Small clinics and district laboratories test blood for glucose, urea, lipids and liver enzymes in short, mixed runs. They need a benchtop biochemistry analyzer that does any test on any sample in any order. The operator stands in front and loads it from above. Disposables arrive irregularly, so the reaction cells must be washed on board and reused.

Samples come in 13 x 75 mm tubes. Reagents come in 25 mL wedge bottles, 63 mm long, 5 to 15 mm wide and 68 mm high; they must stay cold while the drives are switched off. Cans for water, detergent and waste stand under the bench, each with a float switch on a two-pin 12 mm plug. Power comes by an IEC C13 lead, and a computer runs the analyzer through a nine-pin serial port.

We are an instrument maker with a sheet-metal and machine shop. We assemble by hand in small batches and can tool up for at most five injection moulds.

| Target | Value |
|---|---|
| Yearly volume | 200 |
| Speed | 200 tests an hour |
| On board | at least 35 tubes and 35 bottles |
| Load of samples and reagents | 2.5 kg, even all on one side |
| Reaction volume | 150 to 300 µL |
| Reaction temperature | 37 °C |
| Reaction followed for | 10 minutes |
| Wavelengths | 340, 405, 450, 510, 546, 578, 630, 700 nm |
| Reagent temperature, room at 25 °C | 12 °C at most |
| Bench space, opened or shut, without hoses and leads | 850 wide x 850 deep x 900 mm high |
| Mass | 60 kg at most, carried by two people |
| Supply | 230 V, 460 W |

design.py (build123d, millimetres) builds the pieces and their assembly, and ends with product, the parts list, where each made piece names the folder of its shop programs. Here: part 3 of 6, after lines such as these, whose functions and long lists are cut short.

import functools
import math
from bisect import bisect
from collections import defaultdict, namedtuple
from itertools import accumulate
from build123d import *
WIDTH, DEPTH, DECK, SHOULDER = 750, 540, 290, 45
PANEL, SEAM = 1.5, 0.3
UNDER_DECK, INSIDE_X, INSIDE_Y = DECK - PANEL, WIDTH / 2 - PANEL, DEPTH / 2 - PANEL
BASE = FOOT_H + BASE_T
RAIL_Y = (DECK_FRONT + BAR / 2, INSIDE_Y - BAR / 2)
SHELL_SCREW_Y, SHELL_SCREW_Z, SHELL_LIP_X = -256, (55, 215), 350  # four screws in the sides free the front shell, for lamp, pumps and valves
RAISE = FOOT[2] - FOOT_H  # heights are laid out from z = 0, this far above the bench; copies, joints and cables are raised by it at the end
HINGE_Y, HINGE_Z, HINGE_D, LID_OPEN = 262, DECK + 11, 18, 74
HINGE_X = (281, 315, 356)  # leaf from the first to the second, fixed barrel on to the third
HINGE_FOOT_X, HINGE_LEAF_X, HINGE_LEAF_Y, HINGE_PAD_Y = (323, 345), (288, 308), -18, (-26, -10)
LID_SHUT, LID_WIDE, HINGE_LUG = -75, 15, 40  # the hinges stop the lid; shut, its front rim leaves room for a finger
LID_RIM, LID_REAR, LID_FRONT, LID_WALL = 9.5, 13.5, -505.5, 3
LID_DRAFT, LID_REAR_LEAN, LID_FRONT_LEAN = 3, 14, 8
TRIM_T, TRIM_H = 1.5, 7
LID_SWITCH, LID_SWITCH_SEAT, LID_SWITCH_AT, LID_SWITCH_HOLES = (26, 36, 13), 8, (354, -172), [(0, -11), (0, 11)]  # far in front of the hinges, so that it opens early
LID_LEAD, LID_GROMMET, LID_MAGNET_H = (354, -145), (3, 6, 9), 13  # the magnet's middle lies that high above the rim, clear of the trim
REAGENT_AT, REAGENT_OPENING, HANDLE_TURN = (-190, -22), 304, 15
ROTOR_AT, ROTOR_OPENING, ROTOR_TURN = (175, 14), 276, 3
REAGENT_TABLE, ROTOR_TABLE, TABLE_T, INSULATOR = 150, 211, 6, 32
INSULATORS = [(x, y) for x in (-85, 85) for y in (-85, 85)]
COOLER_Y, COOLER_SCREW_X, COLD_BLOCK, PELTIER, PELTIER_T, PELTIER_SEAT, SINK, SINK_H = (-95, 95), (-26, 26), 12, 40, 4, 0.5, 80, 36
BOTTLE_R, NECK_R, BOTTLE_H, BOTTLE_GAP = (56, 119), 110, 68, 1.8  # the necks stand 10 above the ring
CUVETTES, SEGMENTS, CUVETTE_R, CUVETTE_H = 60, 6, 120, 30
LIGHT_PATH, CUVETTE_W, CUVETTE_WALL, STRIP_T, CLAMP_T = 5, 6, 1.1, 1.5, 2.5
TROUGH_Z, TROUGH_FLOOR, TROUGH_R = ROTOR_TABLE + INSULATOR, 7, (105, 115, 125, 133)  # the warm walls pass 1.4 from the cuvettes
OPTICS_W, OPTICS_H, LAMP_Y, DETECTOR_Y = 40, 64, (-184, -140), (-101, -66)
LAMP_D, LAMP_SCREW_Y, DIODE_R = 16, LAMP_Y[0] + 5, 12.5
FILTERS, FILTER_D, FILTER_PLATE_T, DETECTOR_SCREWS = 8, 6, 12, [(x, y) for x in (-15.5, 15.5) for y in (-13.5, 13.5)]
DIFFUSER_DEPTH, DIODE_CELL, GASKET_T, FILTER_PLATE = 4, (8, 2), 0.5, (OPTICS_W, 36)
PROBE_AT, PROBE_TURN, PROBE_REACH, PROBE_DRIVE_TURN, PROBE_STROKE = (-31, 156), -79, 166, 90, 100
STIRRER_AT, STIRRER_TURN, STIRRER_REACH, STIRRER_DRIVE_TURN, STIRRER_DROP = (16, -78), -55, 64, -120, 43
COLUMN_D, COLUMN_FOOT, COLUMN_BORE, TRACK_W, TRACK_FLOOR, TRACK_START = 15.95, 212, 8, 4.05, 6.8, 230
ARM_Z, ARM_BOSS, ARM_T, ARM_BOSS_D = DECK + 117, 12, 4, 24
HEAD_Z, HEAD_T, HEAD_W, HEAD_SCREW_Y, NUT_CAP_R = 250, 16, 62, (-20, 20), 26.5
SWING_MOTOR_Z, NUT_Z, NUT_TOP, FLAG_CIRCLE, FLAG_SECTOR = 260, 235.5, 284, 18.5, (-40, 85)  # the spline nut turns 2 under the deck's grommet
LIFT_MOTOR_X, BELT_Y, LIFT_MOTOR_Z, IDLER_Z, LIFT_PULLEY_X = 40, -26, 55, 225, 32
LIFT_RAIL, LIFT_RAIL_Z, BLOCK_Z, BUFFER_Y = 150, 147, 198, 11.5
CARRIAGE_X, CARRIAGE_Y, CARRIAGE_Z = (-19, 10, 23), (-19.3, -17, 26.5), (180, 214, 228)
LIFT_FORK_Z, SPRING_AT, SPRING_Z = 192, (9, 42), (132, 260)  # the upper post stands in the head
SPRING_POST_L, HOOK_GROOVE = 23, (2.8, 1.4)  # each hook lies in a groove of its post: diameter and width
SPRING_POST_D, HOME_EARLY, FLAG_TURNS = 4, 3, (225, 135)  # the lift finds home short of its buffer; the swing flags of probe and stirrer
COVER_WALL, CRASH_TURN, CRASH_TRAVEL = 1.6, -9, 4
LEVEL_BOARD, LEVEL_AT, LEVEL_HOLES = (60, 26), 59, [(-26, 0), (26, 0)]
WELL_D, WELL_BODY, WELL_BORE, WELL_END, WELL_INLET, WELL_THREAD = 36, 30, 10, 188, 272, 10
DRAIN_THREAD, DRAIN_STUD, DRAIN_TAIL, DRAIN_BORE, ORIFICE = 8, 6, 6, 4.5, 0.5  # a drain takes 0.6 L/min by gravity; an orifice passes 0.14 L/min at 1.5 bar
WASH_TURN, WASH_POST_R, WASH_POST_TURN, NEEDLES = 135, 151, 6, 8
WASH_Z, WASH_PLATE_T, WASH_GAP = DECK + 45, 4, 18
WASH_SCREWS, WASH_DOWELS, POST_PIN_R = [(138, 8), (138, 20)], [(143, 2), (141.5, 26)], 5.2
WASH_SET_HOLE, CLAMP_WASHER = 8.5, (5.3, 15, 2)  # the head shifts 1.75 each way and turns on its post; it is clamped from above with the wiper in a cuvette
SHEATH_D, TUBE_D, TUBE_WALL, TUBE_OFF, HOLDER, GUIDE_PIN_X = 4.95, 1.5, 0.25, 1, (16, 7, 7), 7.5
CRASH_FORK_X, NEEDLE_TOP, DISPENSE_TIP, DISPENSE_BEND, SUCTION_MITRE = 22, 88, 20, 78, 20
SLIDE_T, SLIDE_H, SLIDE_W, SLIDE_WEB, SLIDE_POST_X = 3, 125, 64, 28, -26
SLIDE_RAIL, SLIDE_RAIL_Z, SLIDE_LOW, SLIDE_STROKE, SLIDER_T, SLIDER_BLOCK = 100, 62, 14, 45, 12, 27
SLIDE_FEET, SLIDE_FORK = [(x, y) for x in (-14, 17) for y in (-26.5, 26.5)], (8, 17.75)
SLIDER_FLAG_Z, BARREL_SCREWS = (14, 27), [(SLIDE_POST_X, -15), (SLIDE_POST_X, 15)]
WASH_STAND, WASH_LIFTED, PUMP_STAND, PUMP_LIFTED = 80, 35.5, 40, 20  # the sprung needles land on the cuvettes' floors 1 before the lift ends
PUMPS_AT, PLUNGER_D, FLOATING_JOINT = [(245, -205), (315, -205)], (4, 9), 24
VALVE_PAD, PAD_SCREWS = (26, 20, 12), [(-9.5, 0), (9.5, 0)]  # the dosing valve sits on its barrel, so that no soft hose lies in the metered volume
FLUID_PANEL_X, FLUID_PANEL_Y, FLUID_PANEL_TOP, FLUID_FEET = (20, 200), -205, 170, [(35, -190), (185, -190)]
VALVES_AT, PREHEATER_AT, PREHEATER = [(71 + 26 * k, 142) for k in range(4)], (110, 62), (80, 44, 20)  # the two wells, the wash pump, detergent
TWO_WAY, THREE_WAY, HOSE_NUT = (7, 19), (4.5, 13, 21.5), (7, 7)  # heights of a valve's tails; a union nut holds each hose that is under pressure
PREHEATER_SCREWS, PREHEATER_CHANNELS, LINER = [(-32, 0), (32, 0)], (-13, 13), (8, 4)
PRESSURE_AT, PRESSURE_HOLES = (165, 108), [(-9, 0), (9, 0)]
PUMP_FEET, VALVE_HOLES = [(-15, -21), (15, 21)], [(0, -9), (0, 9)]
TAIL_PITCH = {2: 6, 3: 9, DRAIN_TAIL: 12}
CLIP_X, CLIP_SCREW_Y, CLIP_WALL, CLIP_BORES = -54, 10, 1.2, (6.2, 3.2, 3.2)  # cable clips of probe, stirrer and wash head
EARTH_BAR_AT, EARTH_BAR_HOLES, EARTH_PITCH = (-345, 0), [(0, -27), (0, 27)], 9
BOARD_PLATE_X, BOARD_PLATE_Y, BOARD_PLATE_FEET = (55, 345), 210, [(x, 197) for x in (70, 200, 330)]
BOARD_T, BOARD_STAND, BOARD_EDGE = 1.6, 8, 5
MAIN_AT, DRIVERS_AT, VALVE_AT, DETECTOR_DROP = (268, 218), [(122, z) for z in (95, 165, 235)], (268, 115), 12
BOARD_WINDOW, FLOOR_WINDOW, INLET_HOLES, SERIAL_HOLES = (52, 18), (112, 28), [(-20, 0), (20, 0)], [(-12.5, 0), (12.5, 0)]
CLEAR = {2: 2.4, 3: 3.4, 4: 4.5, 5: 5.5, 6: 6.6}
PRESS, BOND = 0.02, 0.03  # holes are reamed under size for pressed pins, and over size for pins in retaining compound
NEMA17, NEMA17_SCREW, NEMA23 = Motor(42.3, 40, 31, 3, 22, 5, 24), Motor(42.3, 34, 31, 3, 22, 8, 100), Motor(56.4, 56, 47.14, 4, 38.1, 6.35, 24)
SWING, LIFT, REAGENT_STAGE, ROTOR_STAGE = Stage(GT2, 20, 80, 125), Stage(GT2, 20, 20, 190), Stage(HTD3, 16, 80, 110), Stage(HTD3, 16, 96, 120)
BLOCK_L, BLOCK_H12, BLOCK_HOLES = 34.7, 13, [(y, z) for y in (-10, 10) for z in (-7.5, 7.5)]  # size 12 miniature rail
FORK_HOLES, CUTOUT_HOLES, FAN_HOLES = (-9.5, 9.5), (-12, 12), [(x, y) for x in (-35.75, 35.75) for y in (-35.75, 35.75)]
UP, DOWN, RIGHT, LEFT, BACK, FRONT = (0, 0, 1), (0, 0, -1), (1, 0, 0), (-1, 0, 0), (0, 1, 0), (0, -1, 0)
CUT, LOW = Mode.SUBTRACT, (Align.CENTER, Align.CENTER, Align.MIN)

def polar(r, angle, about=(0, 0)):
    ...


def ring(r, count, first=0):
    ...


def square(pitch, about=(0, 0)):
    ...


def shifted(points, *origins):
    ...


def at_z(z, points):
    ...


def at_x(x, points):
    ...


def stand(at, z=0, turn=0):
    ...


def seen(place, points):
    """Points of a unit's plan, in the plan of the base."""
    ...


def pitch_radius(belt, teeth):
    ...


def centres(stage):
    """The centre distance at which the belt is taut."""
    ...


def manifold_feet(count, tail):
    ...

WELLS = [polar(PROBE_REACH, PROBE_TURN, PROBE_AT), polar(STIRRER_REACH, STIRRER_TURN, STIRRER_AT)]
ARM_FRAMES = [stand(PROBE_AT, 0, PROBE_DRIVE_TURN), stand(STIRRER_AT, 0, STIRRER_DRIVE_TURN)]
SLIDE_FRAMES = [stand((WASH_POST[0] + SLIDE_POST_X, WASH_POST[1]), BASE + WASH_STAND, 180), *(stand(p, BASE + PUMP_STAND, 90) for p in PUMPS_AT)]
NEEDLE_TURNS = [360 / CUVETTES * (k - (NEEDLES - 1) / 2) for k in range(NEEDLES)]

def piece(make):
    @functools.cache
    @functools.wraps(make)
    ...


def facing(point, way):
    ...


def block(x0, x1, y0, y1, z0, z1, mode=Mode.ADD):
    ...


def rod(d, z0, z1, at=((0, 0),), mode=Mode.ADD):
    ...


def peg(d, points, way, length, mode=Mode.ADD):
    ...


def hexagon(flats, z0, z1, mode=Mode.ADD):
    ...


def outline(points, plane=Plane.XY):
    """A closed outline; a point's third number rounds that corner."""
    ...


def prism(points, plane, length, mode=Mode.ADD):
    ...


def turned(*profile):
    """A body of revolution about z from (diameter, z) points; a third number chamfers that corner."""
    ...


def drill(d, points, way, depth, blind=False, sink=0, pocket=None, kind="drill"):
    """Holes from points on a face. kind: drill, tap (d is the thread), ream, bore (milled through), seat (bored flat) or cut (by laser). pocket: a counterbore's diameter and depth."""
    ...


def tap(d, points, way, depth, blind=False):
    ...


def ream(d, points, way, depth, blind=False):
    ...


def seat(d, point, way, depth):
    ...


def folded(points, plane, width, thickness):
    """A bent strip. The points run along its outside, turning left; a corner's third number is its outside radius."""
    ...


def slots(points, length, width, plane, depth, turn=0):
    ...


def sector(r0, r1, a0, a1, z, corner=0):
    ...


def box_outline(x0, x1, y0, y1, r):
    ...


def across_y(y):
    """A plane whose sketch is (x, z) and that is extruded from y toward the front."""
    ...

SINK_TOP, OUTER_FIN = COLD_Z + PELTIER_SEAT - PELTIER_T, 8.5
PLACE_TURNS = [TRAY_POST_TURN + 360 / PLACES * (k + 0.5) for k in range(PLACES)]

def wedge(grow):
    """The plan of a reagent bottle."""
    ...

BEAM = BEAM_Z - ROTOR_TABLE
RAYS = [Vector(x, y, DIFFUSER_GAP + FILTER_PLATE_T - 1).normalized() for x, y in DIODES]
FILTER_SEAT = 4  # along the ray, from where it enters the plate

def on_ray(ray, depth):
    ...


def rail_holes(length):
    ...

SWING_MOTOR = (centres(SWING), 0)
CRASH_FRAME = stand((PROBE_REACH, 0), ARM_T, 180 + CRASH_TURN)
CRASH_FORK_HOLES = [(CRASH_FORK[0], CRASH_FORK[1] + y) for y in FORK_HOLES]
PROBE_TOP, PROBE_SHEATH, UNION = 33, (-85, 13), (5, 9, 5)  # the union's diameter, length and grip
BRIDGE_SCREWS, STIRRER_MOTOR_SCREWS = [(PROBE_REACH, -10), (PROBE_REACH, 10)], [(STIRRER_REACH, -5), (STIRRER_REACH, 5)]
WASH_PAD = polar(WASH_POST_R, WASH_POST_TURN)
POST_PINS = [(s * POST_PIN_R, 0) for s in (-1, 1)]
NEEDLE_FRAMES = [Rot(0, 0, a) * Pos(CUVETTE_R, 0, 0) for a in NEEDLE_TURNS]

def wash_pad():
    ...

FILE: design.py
@piece
def make_wash_plate(lower):
    x, y = WASH_PAD
    with BuildPart() as plate:
        extrude(sector(CUVETTE_R - 6, CUVETTE_R + 12, -24, 24, 0, 2), WASH_PLATE_T, dir=UP)
        prism([(126, y - 20.9), *wash_pad()[1:3], (126, y + 14.6)], Plane.XY, WASH_PLATE_T)
        ream(5, [(*polar(CUVETTE_R, a), WASH_PLATE_T) for a in NEEDLE_TURNS], DOWN, WASH_PLATE_T)
        ream(3 + BOND, at_z(WASH_PLATE_T, WASH_DOWELS), DOWN, WASH_PLATE_T)
        drill(CLEAR[3], at_z(WASH_PLATE_T, WASH_SCREWS), DOWN, WASH_PLATE_T)
        drill(WASH_SET_HOLE, at_z(WASH_PLATE_T, [WASH_PAD]), DOWN, WASH_PLATE_T)
        if lower:
            extrude(NEEDLE_FRAMES[-1] * outline(box_outline(10, CRASH_FORK_X + 5, -9.5, 17.5, 2)), WASH_PLATE_T, dir=UP)  # for the crash fork
            ream(2 + BOND, [(*polar(CUVETTE_R + GUIDE_PIN_X, a), WASH_PLATE_T) for a in NEEDLE_TURNS], DOWN, WASH_PLATE_T)
            tap(3, at_z(WASH_PLATE_T, seen(NEEDLE_FRAMES[-1], CRASH_FORK_HOLES)), DOWN, WASH_PLATE_T)
    return plate.part


@piece
def make_wash_spacer():
    with BuildPart() as spacer:
        prism(wash_pad(), Plane.XY, WASH_GAP)
        drill(WASH_SET_HOLE, at_z(WASH_GAP, [WASH_PAD]), DOWN, WASH_GAP)
        tap(3, at_z(WASH_GAP, WASH_SCREWS), DOWN, WASH_GAP)
        ream(3 + BOND, at_z(WASH_GAP, WASH_DOWELS), DOWN, WASH_GAP)
    return spacer.part


SHEATH_Z = (-7, 2 * WASH_PLATE_T + WASH_GAP + 4)


@piece
def make_needle_sheath(needles):
    """Plain from end to end: with its screw slackened it is drawn out of the head, needles and all."""
    z0, z1 = SHEATH_Z
    with BuildPart() as sheath:
        turned((0, z0), (SHEATH_D, z0, 0.3), (SHEATH_D, z1, 0.3), (0, z1))
        drill(3.7 if needles > 1 else 2.5, [(0, 0, z0)], UP, z1 - z0 - 7, True)
        drill(TUBE_D + 0.05, [(0, TUBE_OFF * (2 * k + 1 - needles), z1) for k in range(needles)], DOWN, 7.5, sink=2.2)
    return sheath.part


@piece
def make_needle_holder():
    (length, width, height), top = HOLDER, WASH_GAP - CRASH_TRAVEL
    with BuildPart() as holder:
        prism(box_outline(-5.5, length - 5.5, -width / 2, width / 2, 0.5), Plane.XY, top)
        block(-5.5, 5.3, -width, width, height, top, CUT)  # what stands meets the upper plate at the end of the travel
        drill(5, [(0, 0, height)], DOWN, height)
        drill(2.1, [(GUIDE_PIN_X, 0, top)], DOWN, top)
        tap(3, [(-5.5, 0, height / 2)], RIGHT, 3.7)
        tap(2, [(4.5, width / 2, height / 2)], FRONT, width)
    return holder.part


@piece
def make_crash_flag():  # cuts the beam when the needle has given 2.3
    y = HOLDER[1] / 2 + 0.5
    with BuildPart() as flag:
        prism([(1, 0.5, 1), (14, 0.5), (17, 3.5), (CRASH_FORK_X + 3, 3.5, 1), (CRASH_FORK_X + 3, 6.2, 0.5), (1, 6.2, 1)], across_y(y), 0.5)
        peg(2.2, [(4.5, y, HOLDER[2] / 2)], FRONT, 0.5, CUT)
    return flag.part


DISPENSE = (DISPENSE_BEND - DISPENSE_TIP, 30, 6, 8)  # straight, bend's angle and radius, tail


def dispense_path():
    straight, angle, r, tail = DISPENSE
    with BuildLine(Plane.XZ) as path:
        Line((0, 0), (0, straight))
        CenterArc((r, straight), r, 180, -angle)
        PolarLine(polar(r, 180 - angle, (r, straight)), tail, 90 - angle)
    return path.wire()


@piece
def make_dispense_needle():
    path = dispense_path()
    with BuildPart() as needle:
        with BuildSketch():
            Circle(TUBE_D / 2)
            Circle(TUBE_D / 2 - TUBE_WALL, mode=CUT)
        sweep(path=path)
    return needle.part


WIPER, WIPER_LEAD, WIPER_GROOVE = (LIGHT_PATH - 0.4, CUVETTE_W - 0.4, 12), 0.8, (1, 0.4)


@piece
def make_wiper():
    length, width, height = WIPER
    with BuildPart() as wiper:
        prism(box_outline(-length / 2, length / 2, -width / 2, width / 2, 1), Plane.XY, height)
        chamfer(wiper.faces().sort_by(Axis.Z)[0].edges(), WIPER_LEAD)
        block(-WIPER_GROOVE[0] / 2, WIPER_GROOVE[0] / 2, -width, width, 0, WIPER_GROOVE[1], CUT)  # leads the last drops to the needle
        drill(TUBE_D + 0.05, [(0, 0, height)], DOWN, height)
    return wiper.part


# ======== Screw slide of the wash lift and the two pumps, about the screw at the motor's face
SLIDE_BUFFER_Z = [SLIDE_LOW + SLIDER_BLOCK - BLOCK_L / 2 - 5, SLIDE_LOW + SLIDE_STROKE + SLIDER_BLOCK + BLOCK_L / 2 + 5]
SLIDE_FORK_HOLES = [(SLIDE_FORK[0], SLIDE_FORK[1] + y) for y in FORK_HOLES]
SLIDER_FACE, SLIDER_SIDE, POST_RECESS, NUT_SCREWS = SLIDE_WEB - BLOCK_H12, SLIDE_FORK[1] - PANEL / 2, 3, [(0, -8), (0, 8)]
SLIDER_PINS = [polar(x, WASH_TURN, (SLIDE_POST_X, 0)) for x, _ in POST_PINS]
WASH_POST_L = WASH_Z - (BASE + WASH_STAND + SLIDE_LOW + WASH_LIFTED + SLIDER_T - POST_RECESS)


@piece
def make_slide_bracket():
    back, r = SLIDE_WEB + SLIDE_T, 2 * SLIDE_T
    with BuildPart() as bracket:
        folded([(-21, 0), (back, 0, r), (back, SLIDE_H, r), (-42, SLIDE_H)], across_y(SLIDE_W / 2), SLIDE_W, SLIDE_T)
        drill(NEMA17.pilot + 0.2, [(0, 0, 0)], UP, SLIDE_T, kind="cut")
        drill(CLEAR[3], at_z(0, square(NEMA17.pitch)), UP, SLIDE_T, kind="cut")
        drill(5.5, at_z(0, SLIDE_FEET), UP, SLIDE_T, kind="cut")
        drill(6, at_z(SLIDE_H, SLIDE_FEET), DOWN, SLIDE_T, kind="cut")  # for the driver
        ream(18, [(SLIDE_POST_X, 0, SLIDE_H)], DOWN, SLIDE_T)  # seats a pump's barrel; the wash post, which the rail alone guides, passes with 1 a side
        tap(3, at_z(SLIDE_H, SLIDE_FORK_HOLES + BARREL_SCREWS), DOWN, SLIDE_T)
        tap(3, at_x(back, [(0, SLIDE_RAIL_Z + z) for z in rail_holes(SLIDE_RAIL)[::3]] + [(BUFFER_Y, z) for z in SLIDE_BUFFER_Z]), LEFT, SLIDE_T)
    return bracket.part


@piece
def make_slider():
    x0, x1, top = SLIDE_POST_X - 11, SLIDER_FACE - 9, SLIDER_BLOCK + 13
    with BuildPart() as slider:
        prism([(x0, -SLIDER_SIDE, 10), (SLIDER_FACE, -SLIDER_SIDE), (SLIDER_FACE, SLIDER_SIDE), (x0, SLIDER_SIDE, 10)], Plane.XY, top)
        block(x0, x1, -SLIDER_SIDE, SLIDER_SIDE, SLIDER_T, top, CUT)
        seat(16, (SLIDE_POST_X, 0, SLIDER_T), DOWN, POST_RECESS)
        drill(CLEAR[5], [(SLIDE_POST_X, 0, 0)], UP, SLIDER_T - POST_RECESS)
        ream(2 + BOND, at_z(SLIDER_T - POST_RECESS, SLIDER_PINS), DOWN, 4.5, True)  # for the pins that clock the wash post
        drill(10.8, [(0, 0, 0)], UP, SLIDER_T)
        tap(3, at_z(0, NUT_SCREWS), UP, 7.5, True)
        drill(CLEAR[3], at_x(SLIDER_FACE, shifted(BLOCK_HOLES, (0, SLIDER_BLOCK))), LEFT, SLIDER_FACE - x1)
        tap(3, [(10.5, SLIDER_SIDE, z) for z in SLIDER_FLAG_Z], FRONT, 5.5, True)
    return slider.part


@piece
def make_slide_flag():
    y = SLIDER_SIDE + PANEL
    with BuildPart() as flag:
        prism(box_outline(5, 14.5, 9, 56, 1), across_y(y), PANEL)
        peg(CLEAR[3], [(10.5, y, z) for z in SLIDER_FLAG_Z], FRONT, PANEL, CUT)
    return flag.part


@piece
def make_wash_post():
    with BuildPart() as post:
        turned((0, 0), (COLUMN_D, 0, 0.5), (COLUMN_D, WASH_POST_L, 0.5), (0, WASH_POST_L))
        tap(5, [(0, 0, 0)], UP, 13, True)
        tap(5, [(0, 0, WASH_POST_L)], DOWN, 14, True)
        ream(2 + BOND, at_z(0, POST_PINS), UP, 4.5, True)
    return post.part


@piece
def make_preheater_block():
    length, width, t = PREHEATER
    with BuildPart() as heater:
        prism(box_outline(-length / 2, length / 2, -width / 2, width / 2, 2), Plane.XY, t)
        drill(LINER[0] + 0.05, [(-length / 2, y, t / 2) for y in PREHEATER_CHANNELS], RIGHT, length)  # for the liners of water and detergent
        drill(6.05, [(-length / 2, 0, t / 2 + 3)], RIGHT, 32, True)  # for a 6 x 30 cartridge
        tap(4, at_z(0, PREHEATER_SCREWS), UP, 6, True)
        tap(3, [(x, 0, t) for x in (4, 28)], DOWN, 6, True)
        tap(4, [(length / 2, 0, t / 2 + 4)], LEFT, 6, True)
    return heater.part


@piece
def make_preheater_liner():  # stainless, so that no liquid meets the aluminium
    (d, bore), length = LINER, PREHEATER[0]
    with BuildPart() as liner:
        turned((bore, 0), (d, 0, 0.3), (d, length, 0.3), (bore, length))
        tap(5, [(0, 0, 0)], UP, WELL_THREAD + 2, True)
        tap(5, [(0, 0, length)], DOWN, WELL_THREAD + 2, True)
    return liner.part


@piece
def make_board(size, holes):
    with BuildPart() as board:
        with BuildSketch():
            RectangleRounded(*size, 2)
        extrude(amount=BOARD_T)
        rod(3.2, 0, BOARD_T, holes, CUT)
    return board.part


# ======== Bought parts
HEADS = {"Cap": ("ISO4762", {2: (3.8, 2, 1.5), 3: (5.5, 3, 2.5), 4: (7, 4, 3), 5: (8.5, 5, 4), 6: (10, 6, 5)}),
         "Button": ("ISO7380", {3: (5.7, 1.65, 2), 4: (7.6, 2.2, 2.5), 5: (9.5, 2.75, 3), 6: (10.5, 3.3, 4)}),
         "Countersunk": ("ISO10642", {3: (6.7, 1.86, 2), 4: (9, 2.48, 2.5)}),
         "Set": ("ISO4026", {2: (2, 0, 0.9), 3: (3, 0, 1.5), 4: (4, 0, 2)}),
         "Tapping": ("TAPPING", {2.9: (5.5, 2.4, 0), 4.2: (8, 3.4, 0), 4.8: (9.1, 3.9, 0)})}


@piece
def make_screw(kind, d, length):
    head, high, key = HEADS[kind][1][d]
    tip = [(0, -length), (0.2 * d, -length), (d, 0.8 * d - length)] if kind == "Tapping" else [(0, -length), (d, -length, 0.12 * d)]
    top = 0 if kind in ("Countersunk", "Set") else high
    shapes = {"Cap": [(d, 0), (head, 0), (head, high, 0.1 * high), (0, high)], "Countersunk": [(d, -high), (head, 0), (0, 0)], "Set": [(d, 0), (0, 0)],
              "Button": [(d, 0), (head, 0), (head, 0.15 * high), (0.85 * head, 0.55 * high), (0.5 * head, high), (0, high)],
              "Tapping": [(d, 0), (head, 0), (head, 0.55 * high), (0.65 * head, high), (0, high)]}
    with BuildPart() as screw:
        turned(*tip, *shapes[kind])
        if key:
            hexagon(key, top - 0.45 * d, top, CUT)
        else:
            block(-0.5 * d, 0.5 * d, -0.4, 0.4, 0.4 * high, high, CUT)
            block(-0.4, 0.4, -0.5 * d, 0.5 * d, 0.4 * high, high, CUT)
    return screw.part


@piece
def make_thumb_screw(d, length, head, height, collar):
    with BuildPart() as screw:
        turned((0, -length), (d, -length, 0.4), (d, 0), (0.65 * head, 0), (0.65 * head, collar), (head, collar, 0.5), (head, height, 0.7), (0, height))
        rod(0.7, collar, height, ring(head / 2 + 0.1, 20), CUT)
    return screw.part


@piece
def make_washer(bore, d, t):
    with BuildPart() as washer:
        turned((bore, 0), (d, 0), (d, t), (bore, t))
    return washer.part


@piece
def make_dowel(d, length):
    with BuildPart() as dowel:
        turned((0, 0), (d, 0, 0.1 * d), (d, length, 0.1 * d), (0, length))
    return dowel.part


@piece
def make_circlip(groove, t, width):
    with BuildPart() as clip:
        extrude(sector(groove / 2, groove / 2 + width, -78, 258, 0), t, dir=UP)
    return clip.part


@piece
def make_clinch_nut():
    with BuildPart() as nut:
        turned((4, -0.9), (5.4, -0.9), (5.4, 0), (7.9, 0), (7.9, 2), (4, 2))
    return nut.part


@piece
def make_standoff(d, flats, length, stud):
    with BuildPart() as standoff:
        hexagon(flats, 0, length)
        rod(d, -stud, 0)
        rod(d, length - min(2.5 * d, length - 0.5), length, mode=CUT)
    return standoff.part


@piece
def make_bearing_ring(size, inner):
    bore, land, outside, width = size
    with BuildPart() as race:
        if inner:
            turned((bore, 0, 0.3), (land, 0), (land, width), (bore, width, 0.3))
        else:
            turned((land + 0.1, 0.3), (land + 3, 0.3), (land + 3, 0), (outside, 0, 0.3), (outside, width, 0.3), (land + 3, width), (land + 3, width - 0.3), (land + 0.1, width - 0.3))
    return race.part


@piece
def make_rubber_foot(d, tip, height, hole, recess, seat_h):
    with BuildPart() as foot:
        turned((hole, 0), (d, 0), (tip, -height), (recess, -height), (recess, -seat_h), (hole, -seat_h))
    return foot.part


@piece
def make_grommet(bore, hole, flange):
    with BuildPart() as grommet:
        turned((bore, -PANEL - 1), (flange, -PANEL - 1), (flange, -PANEL), (hole, -PANEL), (hole, 0), (flange, 0), (flange, 1, 0.5), (bore, 1))
    return grommet.part


@piece
def make_edge_grommet(length, width):
    with BuildPart() as strip:
        for z0, z1, grow in ((-1, 0, 4), (0, PANEL, 0), (PANEL, PANEL + 1, 4)):
            with BuildSketch(Plane.XY.offset(z0)):
                SlotOverall(length + grow, width + grow)
                SlotOverall(length - 2, width - 2, mode=CUT)
            extrude(amount=z1 - z0)
    return strip.part


@piece
def make_cable_clip(bore):
    middle = [(-4, 0, bore / 2 + CLIP_WALL)]
    with BuildPart() as clip:
        peg(bore + 2 * CLIP_WALL, middle, RIGHT, 8)
        block(-4, 4, 0, CLIP_SCREW_Y + 4, 0, 2 * CLIP_WALL)
        peg(bore, middle, RIGHT, 8, CUT)
        rod(4.3, 0, 2 * CLIP_WALL, [(0, CLIP_SCREW_Y)], CUT)
    return clip.part


@piece
def make_cable_bush():
    with BuildPart() as bush:
        turned((7, -5), (7.9, -5, 0.3), (7.9, -2), (9, -2, 0.3), (9, 0), (11, 0), (11, 1, 0.3), (7, 1, 0.4))
    return bush.part


@piece
def make_foot_bush():
    with BuildPart() as bush:
        turned((7, -5), (COLUMN_BORE, -5, 0.3), (COLUMN_BORE, 0), (10, 0), (10, 1, 0.3), (7, 1, 0.4))
    return bush.part


@piece
def make_stepper(motor):
    half = motor.side / 2
    with BuildPart() as case:
        for z0, z1, corner in ((-8, 0, 4), (9 - motor.length, -8, 6), (-motor.length, 9 - motor.length, 4)):
            prism([p for sx, sy in ((1, 1), (-1, 1), (-1, -1), (1, -1)) for p in [(sx * half, sy * (half - corner)), (sx * (half - corner), sy * half)][::sx * sy]], Plane.XY.offset(z0), z1 - z0)
        rod(motor.pilot, 0, 2)
        block(-8, 8, -half - 5, -half, 1 - motor.length, 8 - motor.length)  # socket for the leads
        rod(motor.shaft + 0.1, -20, 2, mode=CUT)
        rod(motor.thread, -5, 0, square(motor.pitch), CUT)
    return case.part


@piece
def make_stepper_shaft(motor):
    with BuildPart() as shaft:
        turned((0, -19.95), (motor.shaft, -19.95), (motor.shaft, motor.reach, 0.3), (0, motor.reach))
        if motor is not NEMA17_SCREW:
            block(-4, 4, motor.shaft / 2 - 0.5, 5, 5, motor.reach, CUT)
    return shaft.part


@piece
def make_lead_nut(sprung=False):
    with BuildPart() as nut:
        turned((8, -3.5), (22, -3.5), (22, 0), (10.2, 0), (10.2, 11.5, 0.3), (8, 11.5))
        if sprung:  # a spring and a second nut take up the play
            turned((8, 11.5), (9.6, 11.5), (9.6, 12), (10.6, 12), (10.6, 21), (10.2, 21), (10.2, 26, 0.3), (8, 26))
        rod(3.5, -3.5, 0, ring(8, 4), CUT)
    return nut.part


@piece
def make_floating_joint():
    with BuildPart() as joint:
        turned((5, 0), (COLUMN_D, 0, 0.5), (COLUMN_D, FLOATING_JOINT - 6, 1), (6, FLOATING_JOINT - 6), (6, FLOATING_JOINT - 4), (5, FLOATING_JOINT - 4), (5, FLOATING_JOINT + 9, 0.5), (0, FLOATING_JOINT + 9), (0, 12), (5, 12))
        hexagon(10, FLOATING_JOINT - 4, FLOATING_JOINT)
    return joint.part


def tooth_shape(belt, grow):
    """Half widths along the belt and depths below the pitch line of one tooth."""
    return [(u * belt.pitch + math.copysign(grow, u), belt.land + h * (belt.tooth + grow)) for u, h in ((-0.3, 0), (-0.16, 1), (0.16, 1), (0.3, 0))]


def hub_diameter(bore):
    return 16 if bore < 10 else bore + 11


@piece
def make_pulley(belt, teeth, bore, hub=7):
    """Hub from z = 0 with its set screw toward +y, then the teeth between two flanges."""
    r, face = pitch_radius(belt, teeth), belt.width + 1
    grooves = [polar(r - h, math.degrees((k * belt.pitch + u) / r)) for k in range(teeth) for u, h in tooth_shape(belt, 0.06)]
    with BuildPart() as pulley:
        prism(grooves, Plane.XY.offset(hub + 1), face)
        for z in (hub, hub + 1 + face):
            rod(max(2 * r + 3, 16), z, z + 1)
        if hub:
            rod(hub_diameter(bore), 0, hub)
            peg(3, [(0, 0, hub / 2)], BACK, 30, CUT)
        rod(bore, 0, hub + face + 2, mode=CUT)
    return pulley.part


def belt_point(stage, s, h=0):
    """The point s along the belt and h outside its pitch line. s starts at the back of the large pulley, which is at the origin; the small one is on +x."""
    big, r, c = pitch_radius(stage.belt, stage.large), pitch_radius(stage.belt, stage.small), centres(stage)
    a, total = math.asin((big - r) / c), stage.teeth * stage.belt.pitch
    s = (s + total / 2) % total - total / 2
    side, s, wrap = math.copysign(1, s), abs(s), big * (math.pi / 2 + a)
    if s < wrap:
        x, y = -(big + h) * math.cos(s / big), (big + h) * math.sin(s / big)
    elif s < wrap + c * math.cos(a):
        x, y = (big + h) * math.sin(a) + (s - wrap) * math.cos(a), (big + h) * math.cos(a) - (s - wrap) * math.sin(a)
    else:
        x, y = c + (r + h) * math.cos((total / 2 - s) / r), (r + h) * math.sin((total / 2 - s) / r)
    return x, side * y


def belt_phase(stage, turn):
    """How far along the belt its first tooth lies when the large pulley stands at turn."""
    return math.radians(180 - turn) * pitch_radius(stage.belt, stage.large) % stage.belt.pitch


def small_turn(stage, turn):
    """The angle at which the small pulley then meshes."""
    s = (stage.teeth * stage.belt.pitch / 2 - belt_phase(stage, turn)) % stage.belt.pitch
    return math.degrees(s / pitch_radius(stage.belt, stage.small))


@piece
def make_belt(stage, turn):
    belt, c = stage.belt, centres(stage)
    inside = [belt_point(stage, belt_phase(stage, turn) + k * belt.pitch + u, -h) for k in range(stage.teeth) for u, h in tooth_shape(belt, 0)]
    big, r = (pitch_radius(belt, n) + belt.back for n in (stage.large, stage.small))
    a = 90 - math.degrees(math.asin((big - r) / c))
    with BuildPart() as loop:
        with BuildSketch():
            with BuildLine():
                ThreePointArc(polar(big, a), (-big, 0), polar(big, -a))
                Line(polar(big, -a), polar(r, -a, (c, 0)))
                ThreePointArc(polar(r, -a, (c, 0)), (c + r, 0), polar(r, a, (c, 0)))
                Line(polar(r, a, (c, 0)), polar(big, a))
            make_face()
            Polygon(*inside[::-1], align=None, mode=CUT)
        extrude(amount=belt.width, dir=UP)
    return loop.part


@piece
def make_rail(length):
    """Along z, its underside on x = 0 and its top toward -x."""
    half = [(0, 6), (-4.5, 6), (-5, 5), (-6.5, 5), (-7, 6), (-8, 6)]
    with BuildPart() as rail:
        prism(half + [(x, -y) for x, y in half[::-1]], Plane.XY.offset(-length / 2), length)
        drill(3.5, [(-8, 0, z) for z in rail_holes(length)], RIGHT, 8, pocket=(6, 4.5))
    return rail.part

@piece
def make_rail_block():
    half = [(-3, 13.5), (-3, 6.03), (-4.52, 6.03), (-5.02, 5.03), (-6.48, 5.03), (-6.98, 6.03), (-8.05, 6.03)]
    with BuildPart() as runner:
        prism([(-BLOCK_H12, 13.5), *half, *((x, -y) for x, y in half[::-1]), (-BLOCK_H12, -13.5)], Plane.XY.offset(-BLOCK_L / 2), BLOCK_L)
        peg(3, at_x(-BLOCK_H12, BLOCK_HOLES), RIGHT, 3.5, CUT)
    return runner.part


@piece
def make_fork():
    """Slotted photo sensor: ears along y on z = 0, the beam 8.5 above them."""
    with BuildPart() as fork:
        prism(box_outline(-3.15, 3.15, -12.25, 12.25, 2), Plane.XY, 3)
        block(-3.15, 3.15, -5.95, 5.95, 3, 10.8)
        block(-4, 4, -1.55, 1.55, 3, 11, CUT)
        rod(3.3, 0, 3, [(0, y) for y in FORK_HOLES], CUT)
    return fork.part


@piece
def make_spring_post(length, stud):
    """One groove serves on the arm's head, the other on the lift flag."""
    d, (neck, width) = SPRING_POST_D, HOOK_GROOVE
    grooves = [p for y in (HEAD_W / 2, CARRIAGE_Y[2] + PANEL) for z in [SPRING_AT[1] - y - width / 2] for p in ((d, z), (neck, z), (neck, z + width), (d, z + width))]
    with BuildPart() as post:
        turned((0, -stud), (3, -stud, 0.3), (3, 0), (d, 0), *grooves, (d, length - 1.5), (5.5, length - 1.5), (5.5, length), (0, length))
        hexagon(5.5, 0, 2)
    return post.part


@piece
def make_fan():
    with BuildPart() as fan:
        for z in (0, 21):
            prism(box_outline(-40, 40, -40, 40, 4), Plane.XY.offset(z), 4)
        rod(79.4, 0, 25)
        rod(76.4, 0, 25, mode=CUT)
        rod(8, 0, 25, FAN_HOLES)
        rod(4.3, 0, 25, FAN_HOLES, CUT)
        rod(35, 0, 23)
        with Locations(*[Location((0, 0, 1.5), (0, 0, a)) for a in (0, 90)]):
            Box(78, 3, 3)
        with Locations(*[Rot(0, 0, 360 / 7 * k) * Location((25.5, 0, 13), (40, 0, 0)) for k in range(7)]):
            Box(21, 20, 1)
    return fan.part


@piece
def make_slab(length, width, height):
    with BuildPart() as slab:
        Box(length, width, height, align=LOW)
    return slab.part


@piece
def make_supply(length, width, holes, thread):
    with BuildPart() as supply:
        block(-length / 2, length / 2, -width / 2, width / 2, 0, 30)
        block(length / 2 - 17, length / 2, -width / 2 + 2, width / 2, 8, 30, CUT)
        block(length / 2 - 15, length / 2 - 3, -35, 35, 8, 18)  # terminals
        peg(5, [(length / 2 - 9, 9.5 * k, 18) for k in range(-3, 4)], UP, 2)
        slots([(x, 0) for x in range(20 - length // 2, length // 2 - 30, 12)], width - 30, 4, Plane.XY.offset(29), 1, 90)
        rod(thread, 0, 5, holes, CUT)
    return supply.part


@piece
def make_inlet():
    with BuildPart() as inlet:
        prism([(-15.5, -25.7), (15.5, -25.7), (15.5, -10), (25, -4), (25, 4), (15.5, 10), (15.5, 25.7), (-15.5, 25.7), (-15.5, 10), (-25, 4), (-25, -4), (-15.5, -10)], Plane.XY, 3)
        prism(box_outline(-13.6, 13.6, -23.6, 23.6, 1), Plane.XY, -24)
        prism([(-12, -21.5), (12, -21.5), (12, -10), (7, -5.5), (-7, -5.5), (-12, -10)], Plane.XY.offset(3), -17, CUT)
        for x, y in ((-7, -15.5), (0, -11.5), (7, -15.5)):
            block(x - 1, x + 1, y - 2, y + 2, -14, 0)
            block(x - 0.4, x + 0.4, y - 2.4, y + 2.4, -32, -24)
        block(-9, 9, 8, 20, 3, 7)  # rocker
        block(-11, 11, -3, 4, 3, 4)  # fuse drawer
        rod(3.4, 0, 3, INLET_HOLES, CUT)
    return inlet.part


@piece
def make_rocker_switch():
    with BuildPart() as switch:
        block(-10.5, 10.5, -7.5, 7.5, 0, 2)
        prism([(-7, 2), (7, 2), (7, 6), (0, 3.5), (-7, 3)], across_y(5), 10)
        prism(box_outline(-9.5, 9.5, -6.4, 6.4, 0.6), Plane.XY, -13)
        prism([(-9.5, -7), (9.5, -7), (10, -PANEL - 0.05), (-10, -PANEL - 0.05)], across_y(3), 6)
        for x in (-4, 4):
            block(x - 0.4, x + 0.4, -2.4, 2.4, -20, -13)
    return switch.part


@piece
def make_lid_switch():
    width, length, height = LID_SWITCH
    with BuildPart() as switch:
        block(-width / 2, width / 2, -length / 2, length / 2, 0, height)
        rod(CLEAR[3], 0, height, LID_SWITCH_HOLES, CUT)
        rod(6.5, LID_SWITCH_SEAT, height, LID_SWITCH_HOLES, CUT)
    return switch.part


@piece
def make_serial_socket():
    with BuildPart() as socket:
        prism(box_outline(-15.4, 15.4, -6.3, 6.3, 1), Plane.XY, 1)
        prism([(-7, -4, 2), (7, -4, 2), (8.4, 4, 2), (-8.4, 4, 2)], Plane.XY.offset(1), 6)
        prism(box_outline(-9.1, 9.1, -5.1, 5.1, 1), Plane.XY, -9)
        rod(1.1, 2, 7, [(2.77 * k, 1.4) for k in range(-2, 3)] + [(2.77 * (k + 0.5), -1.4) for k in range(-2, 2)], CUT)
        rod(3.2, 0, 1, SERIAL_HOLES, CUT)
    return socket.part


@piece
def make_float_socket():
    """GX12 panel socket with two pins; the panel's back lies on z = 0."""
    with BuildPart() as socket:
        turned((0, -6.5), (12, -6.5), (12, -2), (15, -2), (15, 0), (12, 0), (12, 9.5, 0.4), (9.6, 9.5), (9.6, 1), (0, 1))
        rod(1, -10, 7.5, ring(2.7, 2))
    return socket.part


@piece
def make_earth_tag():
    with BuildPart() as tag:
        rod(8, 0, 0.8)
        block(0, 16, -2.5, 2.5, 0, 0.8)
        peg(4.5, [(8, 0, 2.25)], RIGHT, 9)
        rod(4.3, 0, 0.8, mode=CUT)
    return tag.part


@piece
def make_earth_tab():
    with BuildPart() as tab:
        block(-12, 0.4, -5, 5, 0, 0.8)
        block(-0.4, 0.4, -3.15, 3.15, 0, 10)
    return tab.part


@piece
def make_earth_bar():
    with BuildPart() as bar:
        prism(box_outline(-5, 5, -32, 32, 2), Plane.XY, 2)
        for k in range(-2, 3):
            block(-3.15, 3.15, EARTH_PITCH * k - 0.4, EARTH_PITCH * k + 0.4, 2, 10)
        rod(4.3, 0, 2, EARTH_BAR_HOLES, CUT)
    return bar.part


@piece
def make_hinge_barrel(side):
    x0, x1, x2 = (side * x for x in HINGE_X)
    r = HINGE_D / 2
    with BuildPart() as barrel:
        peg(HINGE_D, [(x1, 0, 0)], (side, 0, 0), abs(x2 - x1))
        block(x1, x2, -r, r - 2, DECK - HINGE_Z, 0)
        peg(8, [(x1, 0, 0)], (-side, 0, 0), 28)
        extrude(Plane.YZ.offset(x1) * sector(3, 7, -HINGE_LUG / 2, HINGE_LUG / 2, 0), 28, dir=(-side, 0, 0))  # stop lug
        peg(4, [(side * x, 0, DECK - HINGE_Z) for x in HINGE_FOOT_X], UP, 10, CUT)
    return barrel.part


@piece
def make_hinge_leaf(side):
    x0, x1 = side * HINGE_X[0], side * (HINGE_X[1] - 0.08)
    with BuildPart() as leaf:
        prism(box_outline(min(x0, x1), max(x0, x1), -26, 0, 2), Plane.XY, -5)
        peg(HINGE_D, [(x0, 0, 0)], (side, 0, 0), abs(x1 - x0))
        peg(8.04, [(x1, 0, 0)], (-side, 0, 0), 28, CUT)
        extrude(Plane.YZ.offset(x1) * sector(3, 7.1, LID_OPEN + LID_SHUT - HINGE_LUG / 2, LID_OPEN + LID_WIDE + HINGE_LUG / 2, 0), 28, dir=(-side, 0, 0), mode=CUT)
        rod(4.6, -5, 0, [(side * x, HINGE_LEAF_Y) for x in HINGE_LEAF_X], CUT)
    return leaf.part


@piece
def make_bottle():
    with BuildPart() as bottle:
        prism(wedge(0), Plane.XY, BOTTLE_H - 11)
        rod(11.5, BOTTLE_H - 11, BOTTLE_H, [(NECK_R, 0)])
        prism(wedge(-0.8), Plane.XY.offset(0.8), BOTTLE_H - 12.6, CUT)
        rod(9.5, BOTTLE_H - 13, BOTTLE_H, [(NECK_R, 0)], CUT)
    return bottle.part


@piece
def make_foil_heater():
    with BuildPart() as foil:
        extrude(sector(TROUGH_R[0] + 3, TROUGH_R[3] + 1, 114, 430, 0), 1.5, dir=DOWN)
        rod(14, -1.5, 0, INSULATORS, CUT)
    return foil.part


@piece
def make_thermostat():
    with BuildPart() as thermostat:
        with BuildSketch():
            SlotOverall(32, 8)
        extrude(amount=1)
        turned((0, 0), (17, 0), (17, 4.5), (15, 4.5), (15, 11), (0, 11))
        for y in (-4, 4):
            block(-3.15, 3.15, y - 0.4, y + 0.4, 11, 20)
        rod(3.4, 0, 1, [(x, 0) for x in CUTOUT_HOLES], CUT)
    return thermostat.part


@piece
def make_thermistor():
    with BuildPart() as sensor:
        turned((0, -4), (4, -4, 0.4), (4, 0), (4, 9), (0, 9))
        hexagon(7, 0, 4)
    return sensor.part


def hose_tails(tips, way, length):
    back, (d, nut) = tuple(-w for w in way), HOSE_NUT
    peg(d, tips, back, nut)
    peg(4.3, tips, back, nut - 2, CUT)
    peg(3, tips, back, length)


@piece
def make_hose_barb(stud=5, orifice=0):
    with BuildPart() as barb:
        hexagon(7, 0, 4)
        turned((0, -stud), (5, -stud, 0.4), (5, 7), (0, 7))
        hose_tails([(0, 0, 14)], UP, 7)
        rod(1.8, -stud, 14 - 2 * bool(orifice), mode=CUT)
        if orifice:
            rod(orifice, 0, 14, mode=CUT)
    return barb.part


@piece
def make_drain_barb():
    d, tail = DRAIN_THREAD, DRAIN_TAIL
    with BuildPart() as barb:
        hexagon(11, 0, 4)
        turned((0, -DRAIN_STUD), (d, -DRAIN_STUD, 0.5), (d, 4), (tail, 4), (tail, 11), (tail + 1, 11), (tail - 0.2, 18), (0, 18))
        rod(DRAIN_BORE, -DRAIN_STUD, 18, mode=CUT)
    return barb.part


@piece
def make_tube_union():
    d, length, grip = UNION
    with BuildPart() as union:
        turned((TUBE_D, -grip), (d, -grip, 0.5), (d, length - grip, 0.5), (1, length - grip), (1, 0), (TUBE_D, 0))
    return union.part


@piece
def make_pressure_sensor():
    """Its back on z = 0, a ferrule fitting at each end, its lead toward +y."""
    with BuildPart() as sensor:
        prism(box_outline(-13, 13, -8, 8, 2), Plane.XY, 16)
        peg(6, [(-20, 0, 10)], RIGHT, 40)
        peg(1, [(-20, 0, 10)], RIGHT, 40, CUT)
        rod(3, 0, 6, PRESSURE_HOLES, CUT)
    return sensor.part


@piece
def make_bulkhead(d, tail, bore):
    with BuildPart() as union:
        hexagon(d + 4, 0, 4)
        turned((0, -22), (tail - 0.4, -22), (tail + 0.5, -16), (tail, -16), (tail, -10), (d, -10), (d, 4), (tail, 4), (tail, 10), (tail + 0.5, 10), (tail - 0.4, 16), (0, 16))
        rod(bore, -22, 16, mode=CUT)
    return union.part


@piece
def make_nut(d, flats, height):
    with BuildPart() as nut:
        hexagon(flats, 0, height)
        rod(d, 0, height, mode=CUT)
    return nut.part


@piece
def make_lamp():
    with BuildPart() as lamp:
        turned((0, -10), (LAMP_D + 3, -10, 1), (LAMP_D + 3, 0), (LAMP_D - 0.1, 0), (LAMP_D - 0.1, 10, 0.5), (8, 10), (9, 22), (6, 26), (0, 28))
    return lamp.part


@piece
def make_lens(bulge):
    with BuildPart() as lens:
        with BuildSketch(Plane.XZ):
            with BuildLine():
                Polyline((0, 2.5 + bulge), (0, 0), (6, 0), (6, 2.5))
                TangentArc((0, 2.5 + bulge), (6, 2.5), tangent=(1, 0))
            make_face()
        revolve(axis=Axis.Z)
    return lens.part


@piece
def make_stirrer_motor():
    with BuildPart() as motor:
        turned((0, -1.5), (6, -1.5), (6, 0), (16, 0, 0.5), (16, 22, 0.5), (0, 22))
        for x in (-5, 5):
            block(x - 0.2, x + 0.2, -1, 1, 22, 25)
        rod(2.06, -2, 18, mode=CUT)
        rod(2, 0, 3, [(0, y) for _, y in STIRRER_MOTOR_SCREWS], CUT)
    return motor.part


BARREL_TOP, PLUNGER_Z = 60, SLIDER_T - POST_RECESS + FLOATING_JOINT


@piece
def make_pump_barrel(bore, valved):
    with BuildPart() as barrel:
        with BuildSketch():
            SlotOverall(38, 12, rotation=90)
        extrude(amount=4)
        turned((bore + 0.02, -8), (17.9, -8, 0.5), (17.9, 0), (20, 0), (20, BARREL_TOP, 1), (0, BARREL_TOP), (0, BARREL_TOP - 5), (bore + 0.02, BARREL_TOP - 5))
        if valved:  # filled through the valve on its head, emptied through a steel tube
            length, width, height = VALVE_PAD
            prism(box_outline(-length / 2, length / 2, -width / 2 - 0.5, width / 2 + 0.5, 2), Plane.XY.offset(BARREL_TOP - height), height)
            rod(3, BARREL_TOP - 7, BARREL_TOP, PAD_SCREWS, CUT)
            rod(1, BARREL_TOP - 5, BARREL_TOP, mode=CUT)
            peg(TUBE_D, [(0, 0, BARREL_TOP - 7)], BACK, 18)
            peg(0.7, [(0, 0, BARREL_TOP - 7)], BACK, 18, CUT)
        else:
            hose_tails([(0, -18, BARREL_TOP - 7)], FRONT, 18)
            peg(2, [(0, 0, BARREL_TOP - 7)], FRONT, 18, CUT)
        rod(bore + 0.02, 0, BARREL_TOP - 5, mode=CUT)
        rod(3.4, 0, 4, [(0, y) for _, y in BARREL_SCREWS], CUT)
    return barrel.part


@piece
def make_plunger(d):
    length = SLIDE_H + BARREL_TOP - 10 - (SLIDE_LOW + SLIDE_STROKE + PLUNGER_Z)
    with BuildPart() as plunger:
        turned((5, 0), (COLUMN_D, 0, 0.5), (COLUMN_D, 15, 1), (d, 15), (d, length, 0.3), (0, length), (0, 12), (5, 12))
    return plunger.part


@piece
def make_valve(tails):
    """Its back on z = 0, coil toward +y, hose tails toward -y."""
    with BuildPart() as valve:
        prism(box_outline(-9, 9, -14, 2, 1), Plane.XY, 26)
        prism(box_outline(-8, 8, 2, 26, 3), Plane.XY, 20)
        hose_tails([(0, -22, z) for z in tails], FRONT, 8)
        rod(3, 0, 6, VALVE_HOLES, CUT)
    return valve.part


@piece
def make_dosing_valve():
    """Its flange, with the outlet and its O-ring, on z = 0; hose tail toward +y, coil toward -y."""
    with BuildPart() as valve:
        prism(box_outline(-VALVE_PAD[0] / 2, VALVE_PAD[0] / 2, -8, 8, 2), Plane.XY, 3)
        block(-6, 6, -8, 8, 3, 16)
        prism(box_outline(-6, 6, 2, 16, 2), across_y(-8), 24)
        hose_tails([(0, 16, 9)], BACK, 8)
        rod(CLEAR[3], 0, 3, PAD_SCREWS, CUT)
    return valve.part


@piece
def make_diaphragm_pump(bypass):
    with BuildPart() as pump:
        prism(box_outline(-22, 22, -26, 26, 4), Plane.XY, 3)
        block(-10, 10, -10, 10, 3, 10)
        peg(28, [(-50, 0, 21)], RIGHT, 50)
        prism(box_outline(-15, 15, 6, 42, 4), Plane.YZ, 32)
        if bypass:  # a sprung valve in the head lets the outlet back to the inlet
            rod(14, 42, 48, [(14, 0)])
            hose_tails([(44, y, 32) for y in (-8, 8)], RIGHT, 12)
        else:
            peg(3.2, [(32, y, 32) for y in (-8, 8)], RIGHT, 12)
        rod(4.5, 0, 3, PUMP_FEET, CUT)
    return pump.part


def manifold_tails(count, tail):
    """Where the tails end."""
    return [(TAIL_PITCH[tail] * (k - (count - 1) / 2), 0, 14 + max(7, TAIL_PITCH[tail])) for k in range(count)]


@piece
def make_manifold(count, tail, nuts=False):
    half, ends = count * TAIL_PITCH[tail] / 2, manifold_tails(count, tail)
    with BuildPart() as manifold:
        prism(box_outline(-half - 11, half + 11, -6, 6, 3), Plane.XY, 3)
        block(-half - 1, half + 1, -6, 6, 3, 14)
        if nuts:
            hose_tails(ends, UP, ends[0][2] - 14)
            hose_tails([(0, -16, 8)], FRONT, 10)
        else:
            peg(tail, ends, DOWN, ends[0][2] - 14)
            peg(max(3.2, tail), [(0, -6, 8)], FRONT, 10)
        rod(4.5, 0, 3, manifold_feet(count, tail), CUT)
    return manifold.part


@piece
def make_idler_sleeve():
    with BuildPart() as sleeve:
        turned((5.1, 4), (10, 4), (10, 14.95), (7.96, 14.95), (7.96, 24.1), (5.1, 24.1))
    return sleeve.part


# ======== Assembly. A unit is a named frame of reference; every line puts its copies into each unit that it lists.
Unit = namedtuple("Unit", "name place")
HERE = Location()
BODY = [Unit("main", HERE)]
RAILS = [Unit("main", stand((0, y), 0, turn)) for y, turn in zip(RAIL_Y, (180, 0))]
REAGENT, ROTOR = [Unit("reagent", stand(REAGENT_AT))], [Unit("rotor", stand(ROTOR_AT))]
REAGENT_DRIVE, ROTOR_DRIVE = [Unit("reagent", stand(REAGENT_AT, REAGENT_TABLE, 180))], [Unit("rotor", stand(ROTOR_AT, ROTOR_TABLE))]
CAROUSELS = REAGENT_DRIVE + ROTOR_DRIVE
SPINDLES = [Unit("reagent", stand(REAGENT_AT, REAGENT_TABLE, HANDLE_TURN)), Unit("rotor", stand(ROTOR_AT, ROTOR_TABLE, ROTOR_TURN))]
BELTS = [(REAGENT_STAGE, HANDLE_TURN - 180), (ROTOR_STAGE, ROTOR_TURN)]
CAROUSEL_MOTORS = [Unit(u.name, u.place * Pos(centres(stage), 0)) for u, (stage, _) in zip(CAROUSELS, BELTS)]
CAROUSEL_SHAFTS = [Unit(u.name, u.place * Rot(0, 0, small_turn(*belt))) for u, belt in zip(CAROUSEL_MOTORS, BELTS)]
TRAY, DISC = [Unit("reagent", stand(REAGENT_AT, 0, HANDLE_TURN))], [Unit("rotor", stand(ROTOR_AT, 0, ROTOR_TURN))]
ARMS = [Unit(name, frame) for name, frame in zip(("probe", "stirrer"), ARM_FRAMES)]
CARRIAGES = [Unit(u.name, u.place * Pos(0, 0, -drop)) for u, drop in zip(ARMS, (0, STIRRER_DROP))]
NUTS = [Unit("probe", stand(PROBE_AT, 0, PROBE_TURN)), Unit("stirrer", stand(STIRRER_AT, 0, STIRRER_TURN))]
SWING_FLAGS = [Unit(u.name, u.place * Rot(0, 0, turn)) for u, turn in zip(NUTS, FLAG_TURNS)]
COLUMNS = [Unit(u.name, u.place * Pos(0, 0, -drop)) for u, drop in zip(NUTS, (0, STIRRER_DROP))]
HEADS_UP = [Unit(u.name, u.place * Pos(0, 0, ARM_Z)) for u in COLUMNS]
PROBE, STIRRER = HEADS_UP[:1], HEADS_UP[1:]
PROBE_TIP = [Unit("probe", PROBE[0].place * CRASH_FRAME)]
SWING_TURN = PROBE_TURN - PROBE_DRIVE_TURN
SWING_SHAFTS = [Unit(u.name, u.place * stand(SWING_MOTOR, SWING_MOTOR_Z, small_turn(SWING, SWING_TURN))) for u in ARMS]
IDLERS = [Unit(u.name, u.place * Location(Plane((LIFT_MOTOR_X, BELT_Y, IDLER_Z), x_dir=DOWN, z_dir=LEFT))) for u in ARMS]
LIFT_MOTORS = [Unit(u.name, u.place * Pos(centres(LIFT), 0)) for u in IDLERS]
SLIDES = [Unit(name, frame) for name, frame in zip(("wash", "dosing pump", "wash pump"), SLIDE_FRAMES)]
SLIDERS = [Unit(u.name, u.place * Pos(0, 0, SLIDE_LOW + up)) for u, up in zip(SLIDES, (WASH_LIFTED, PUMP_LIFTED, PUMP_LIFTED))]
WASH = [Unit("wash", stand(ROTOR_AT, WASH_Z, WASH_TURN))]
STAGES = [Unit(f"needle {k + 1}", WASH[0].place * frame) for k, frame in enumerate(NEEDLE_FRAMES)]
HOLDERS = [Unit(u.name, u.place * Pos(0, 0, WASH_PLATE_T)) for u in STAGES]
LID = [Unit("lid", Location((0, HINGE_Y, HINGE_Z), (-LID_OPEN, 0, 0)))]
LID_MAGNET_PLACE = Location(Plane((WIDTH / 2 - TRIM_T, LID_SWITCH_AT[1] - HINGE_Y, LID_RIM), x_dir=BACK, z_dir=(-1, 0, -math.tan(math.radians(LID_DRAFT)))).offset(LID_WALL + 0.05)) * Pos(0, -LID_MAGNET_H, 0)  # on the inside of the right wall
WELL_FRAMES = [Unit("main", stand(at, 0, turn)) for at, turn in zip(WELLS, (90, -90))]
SINKS = [Unit("reagent", REAGENT[0].place * stand((0, y), SINK_TOP, turn)) for y, turn in zip(COOLER_Y, (180, 0))]
DOSING_HEAD = [Unit(SLIDES[1].name, SLIDES[1].place * Pos(SLIDE_POST_X, 0, SLIDE_H + BARREL_TOP))]
FLIP = Rot(0, 180, 0)
SHELL_CORNERS = [Unit("main", Pos(s * INSIDE_X, -INSIDE_Y, z) * turn) for s, turn in ((1, HERE), (-1, FLIP)) for z in SHELL_SCREW_Z]
PULLEY_TOP, PULLEY_Z = 20, LIFT_MOTOR_X - LIFT_PULLEY_X
LOADED = [a for a in PLACE_TURNS if 220 < (a + HANDLE_TURN) % 360 < 345]

named, bodies, groups, placed, order, homes = defaultdict(list), defaultdict(list), defaultdict(list), defaultdict(list), [], {}


def way_in(unit, way):
    return [round(v, 5) for v in (unit.place * Pos(*way)).position - unit.place.position]


def span(copies, way):
    """From where to where the copies reach along a direction."""
    frame = Location(Plane((0, 0, 0), z_dir=way)).inverse()
    box = Compound.cast(Compound(copies).wrapped.Moved(frame.wrapped)).bounding_box(optimal=False)
    return box.min.Z, box.max.Z


def step(put, copies, way, bench):
    """One step of the order: the copies come along way, from outside what the bench holds; a fastener from just clear of its hole."""
    low, high = span(copies, way)
    if placed[bench] and put[0].split()[0] not in (*HEADS, "Clinch", "Hexagon"):
        high = max(low, span(placed[bench], way)[1])
    placed[bench] += copies
    return {"put": put, "from": way, "travel": round(high - low) + 3}


def fit(name, shape, units, places=HERE, way=UP, on="", bench="", bring=None, together=False, wound=False, then=()):
    """Copies of a piece, each entered in its body and its step of the order. on: the body. bench: the group that it is built into.
    bring: (group, way), a finished group that is put in place first. then: further (way, length) moves on the way out. {} in a name stands for the unit's."""
    copies = []
    for unit in units:
        host, put = bench.format(unit.name), []
        steps = groups[host] if bench else order
        if bring and (group := bring[0].format(unit.name)) in groups:
            order.append({"group": group, "steps": groups.pop(group)})
            steps.append(step(["@" + group], placed.pop(group), way_in(unit, bring[1]), host))
        for place in places if isinstance(places, list) else [places]:
            put.append(f"{name}-{len(named[name]) + 1}")
            named[name].append((put[-1], unit.name))
            homes[put[-1]] = (on.format(unit.name) or "frame", unit.place * place)
            copies.append(Compound.cast(shape.wrapped.Moved((Pos(0, 0, RAISE) * unit.place * place).wrapped)))
        bodies[on.format(unit.name) or "frame"] += put
        entry = step(put, copies[-len(put):], way_in(unit, way), host)
        if then:
            entry = {"put": put, "path": [[v * length for v in way_in(unit, w)] for w, length in ((way, entry["travel"]), *then)]}
        if together:
            steps[-1]["put"] += put
        else:
            steps.append({"put": put, "in_place": "wound"} if wound else entry)
    return copies


def screw_size(name):
    d, length = name.split()[-1].lstrip("M").split("x")
    return name.split()[0], float(d) if "." in d else int(d), float(length)


def screws(name, units, points, way=UP, **where):
    """Screws with their heads at the points, on the side that way names."""
    return fit(name, make_screw(*screw_size(name)), units, [facing(p, way) for p in points], way, **where)


def each(points, z=0, turn=HERE):
    return [Pos(*p, z) * turn for p in points]


def on_rear(at, y=DEPTH / 2):
    return Location(Plane((at[0], y, at[1]), x_dir=LEFT, z_dir=BACK))


def on_front(at, y):
    return Location(Plane((at[0], y, at[1]), x_dir=RIGHT, z_dir=FRONT))


def forks(x, points, along_z, way):
    """Forks on a wall at x, with their ears along z or y."""
    return [Location(Plane((x, y, z), x_dir=BACK if along_z else UP, z_dir=way)) for y, z in points]


PREHEATER_FRAME = [Unit("main", on_front(PREHEATER_AT, FLUID_PANEL_Y))]
DETECTOR_FRAME = [Unit("rotor", ROTOR_DRIVE[0].place * on_rear((0, BEAM), DETECTOR_Y[1]))]
FILTER_SEATS = [Unit("rotor", DETECTOR_FRAME[0].place * facing(on_ray(ray, FILTER_SEAT - 3.1), ray)) for ray in RAYS]  # bedded on 0.1 of glue
BOARD_Y, DETECTOR_BOARD_Z = BOARD_PLATE_Y + BOARD_STAND, FILTER_PLATE_T + GASKET_T
DETECTOR_PLACE = ROTOR_DRIVE[0].place * on_front((0, BEAM - DETECTOR_DROP), DETECTOR_Y[1] + DETECTOR_BOARD_Z + BOARD_T)
LEVEL_PLACE = PROBE[0].place * Pos(LEVEL_AT, 0, ARM_T + 6)
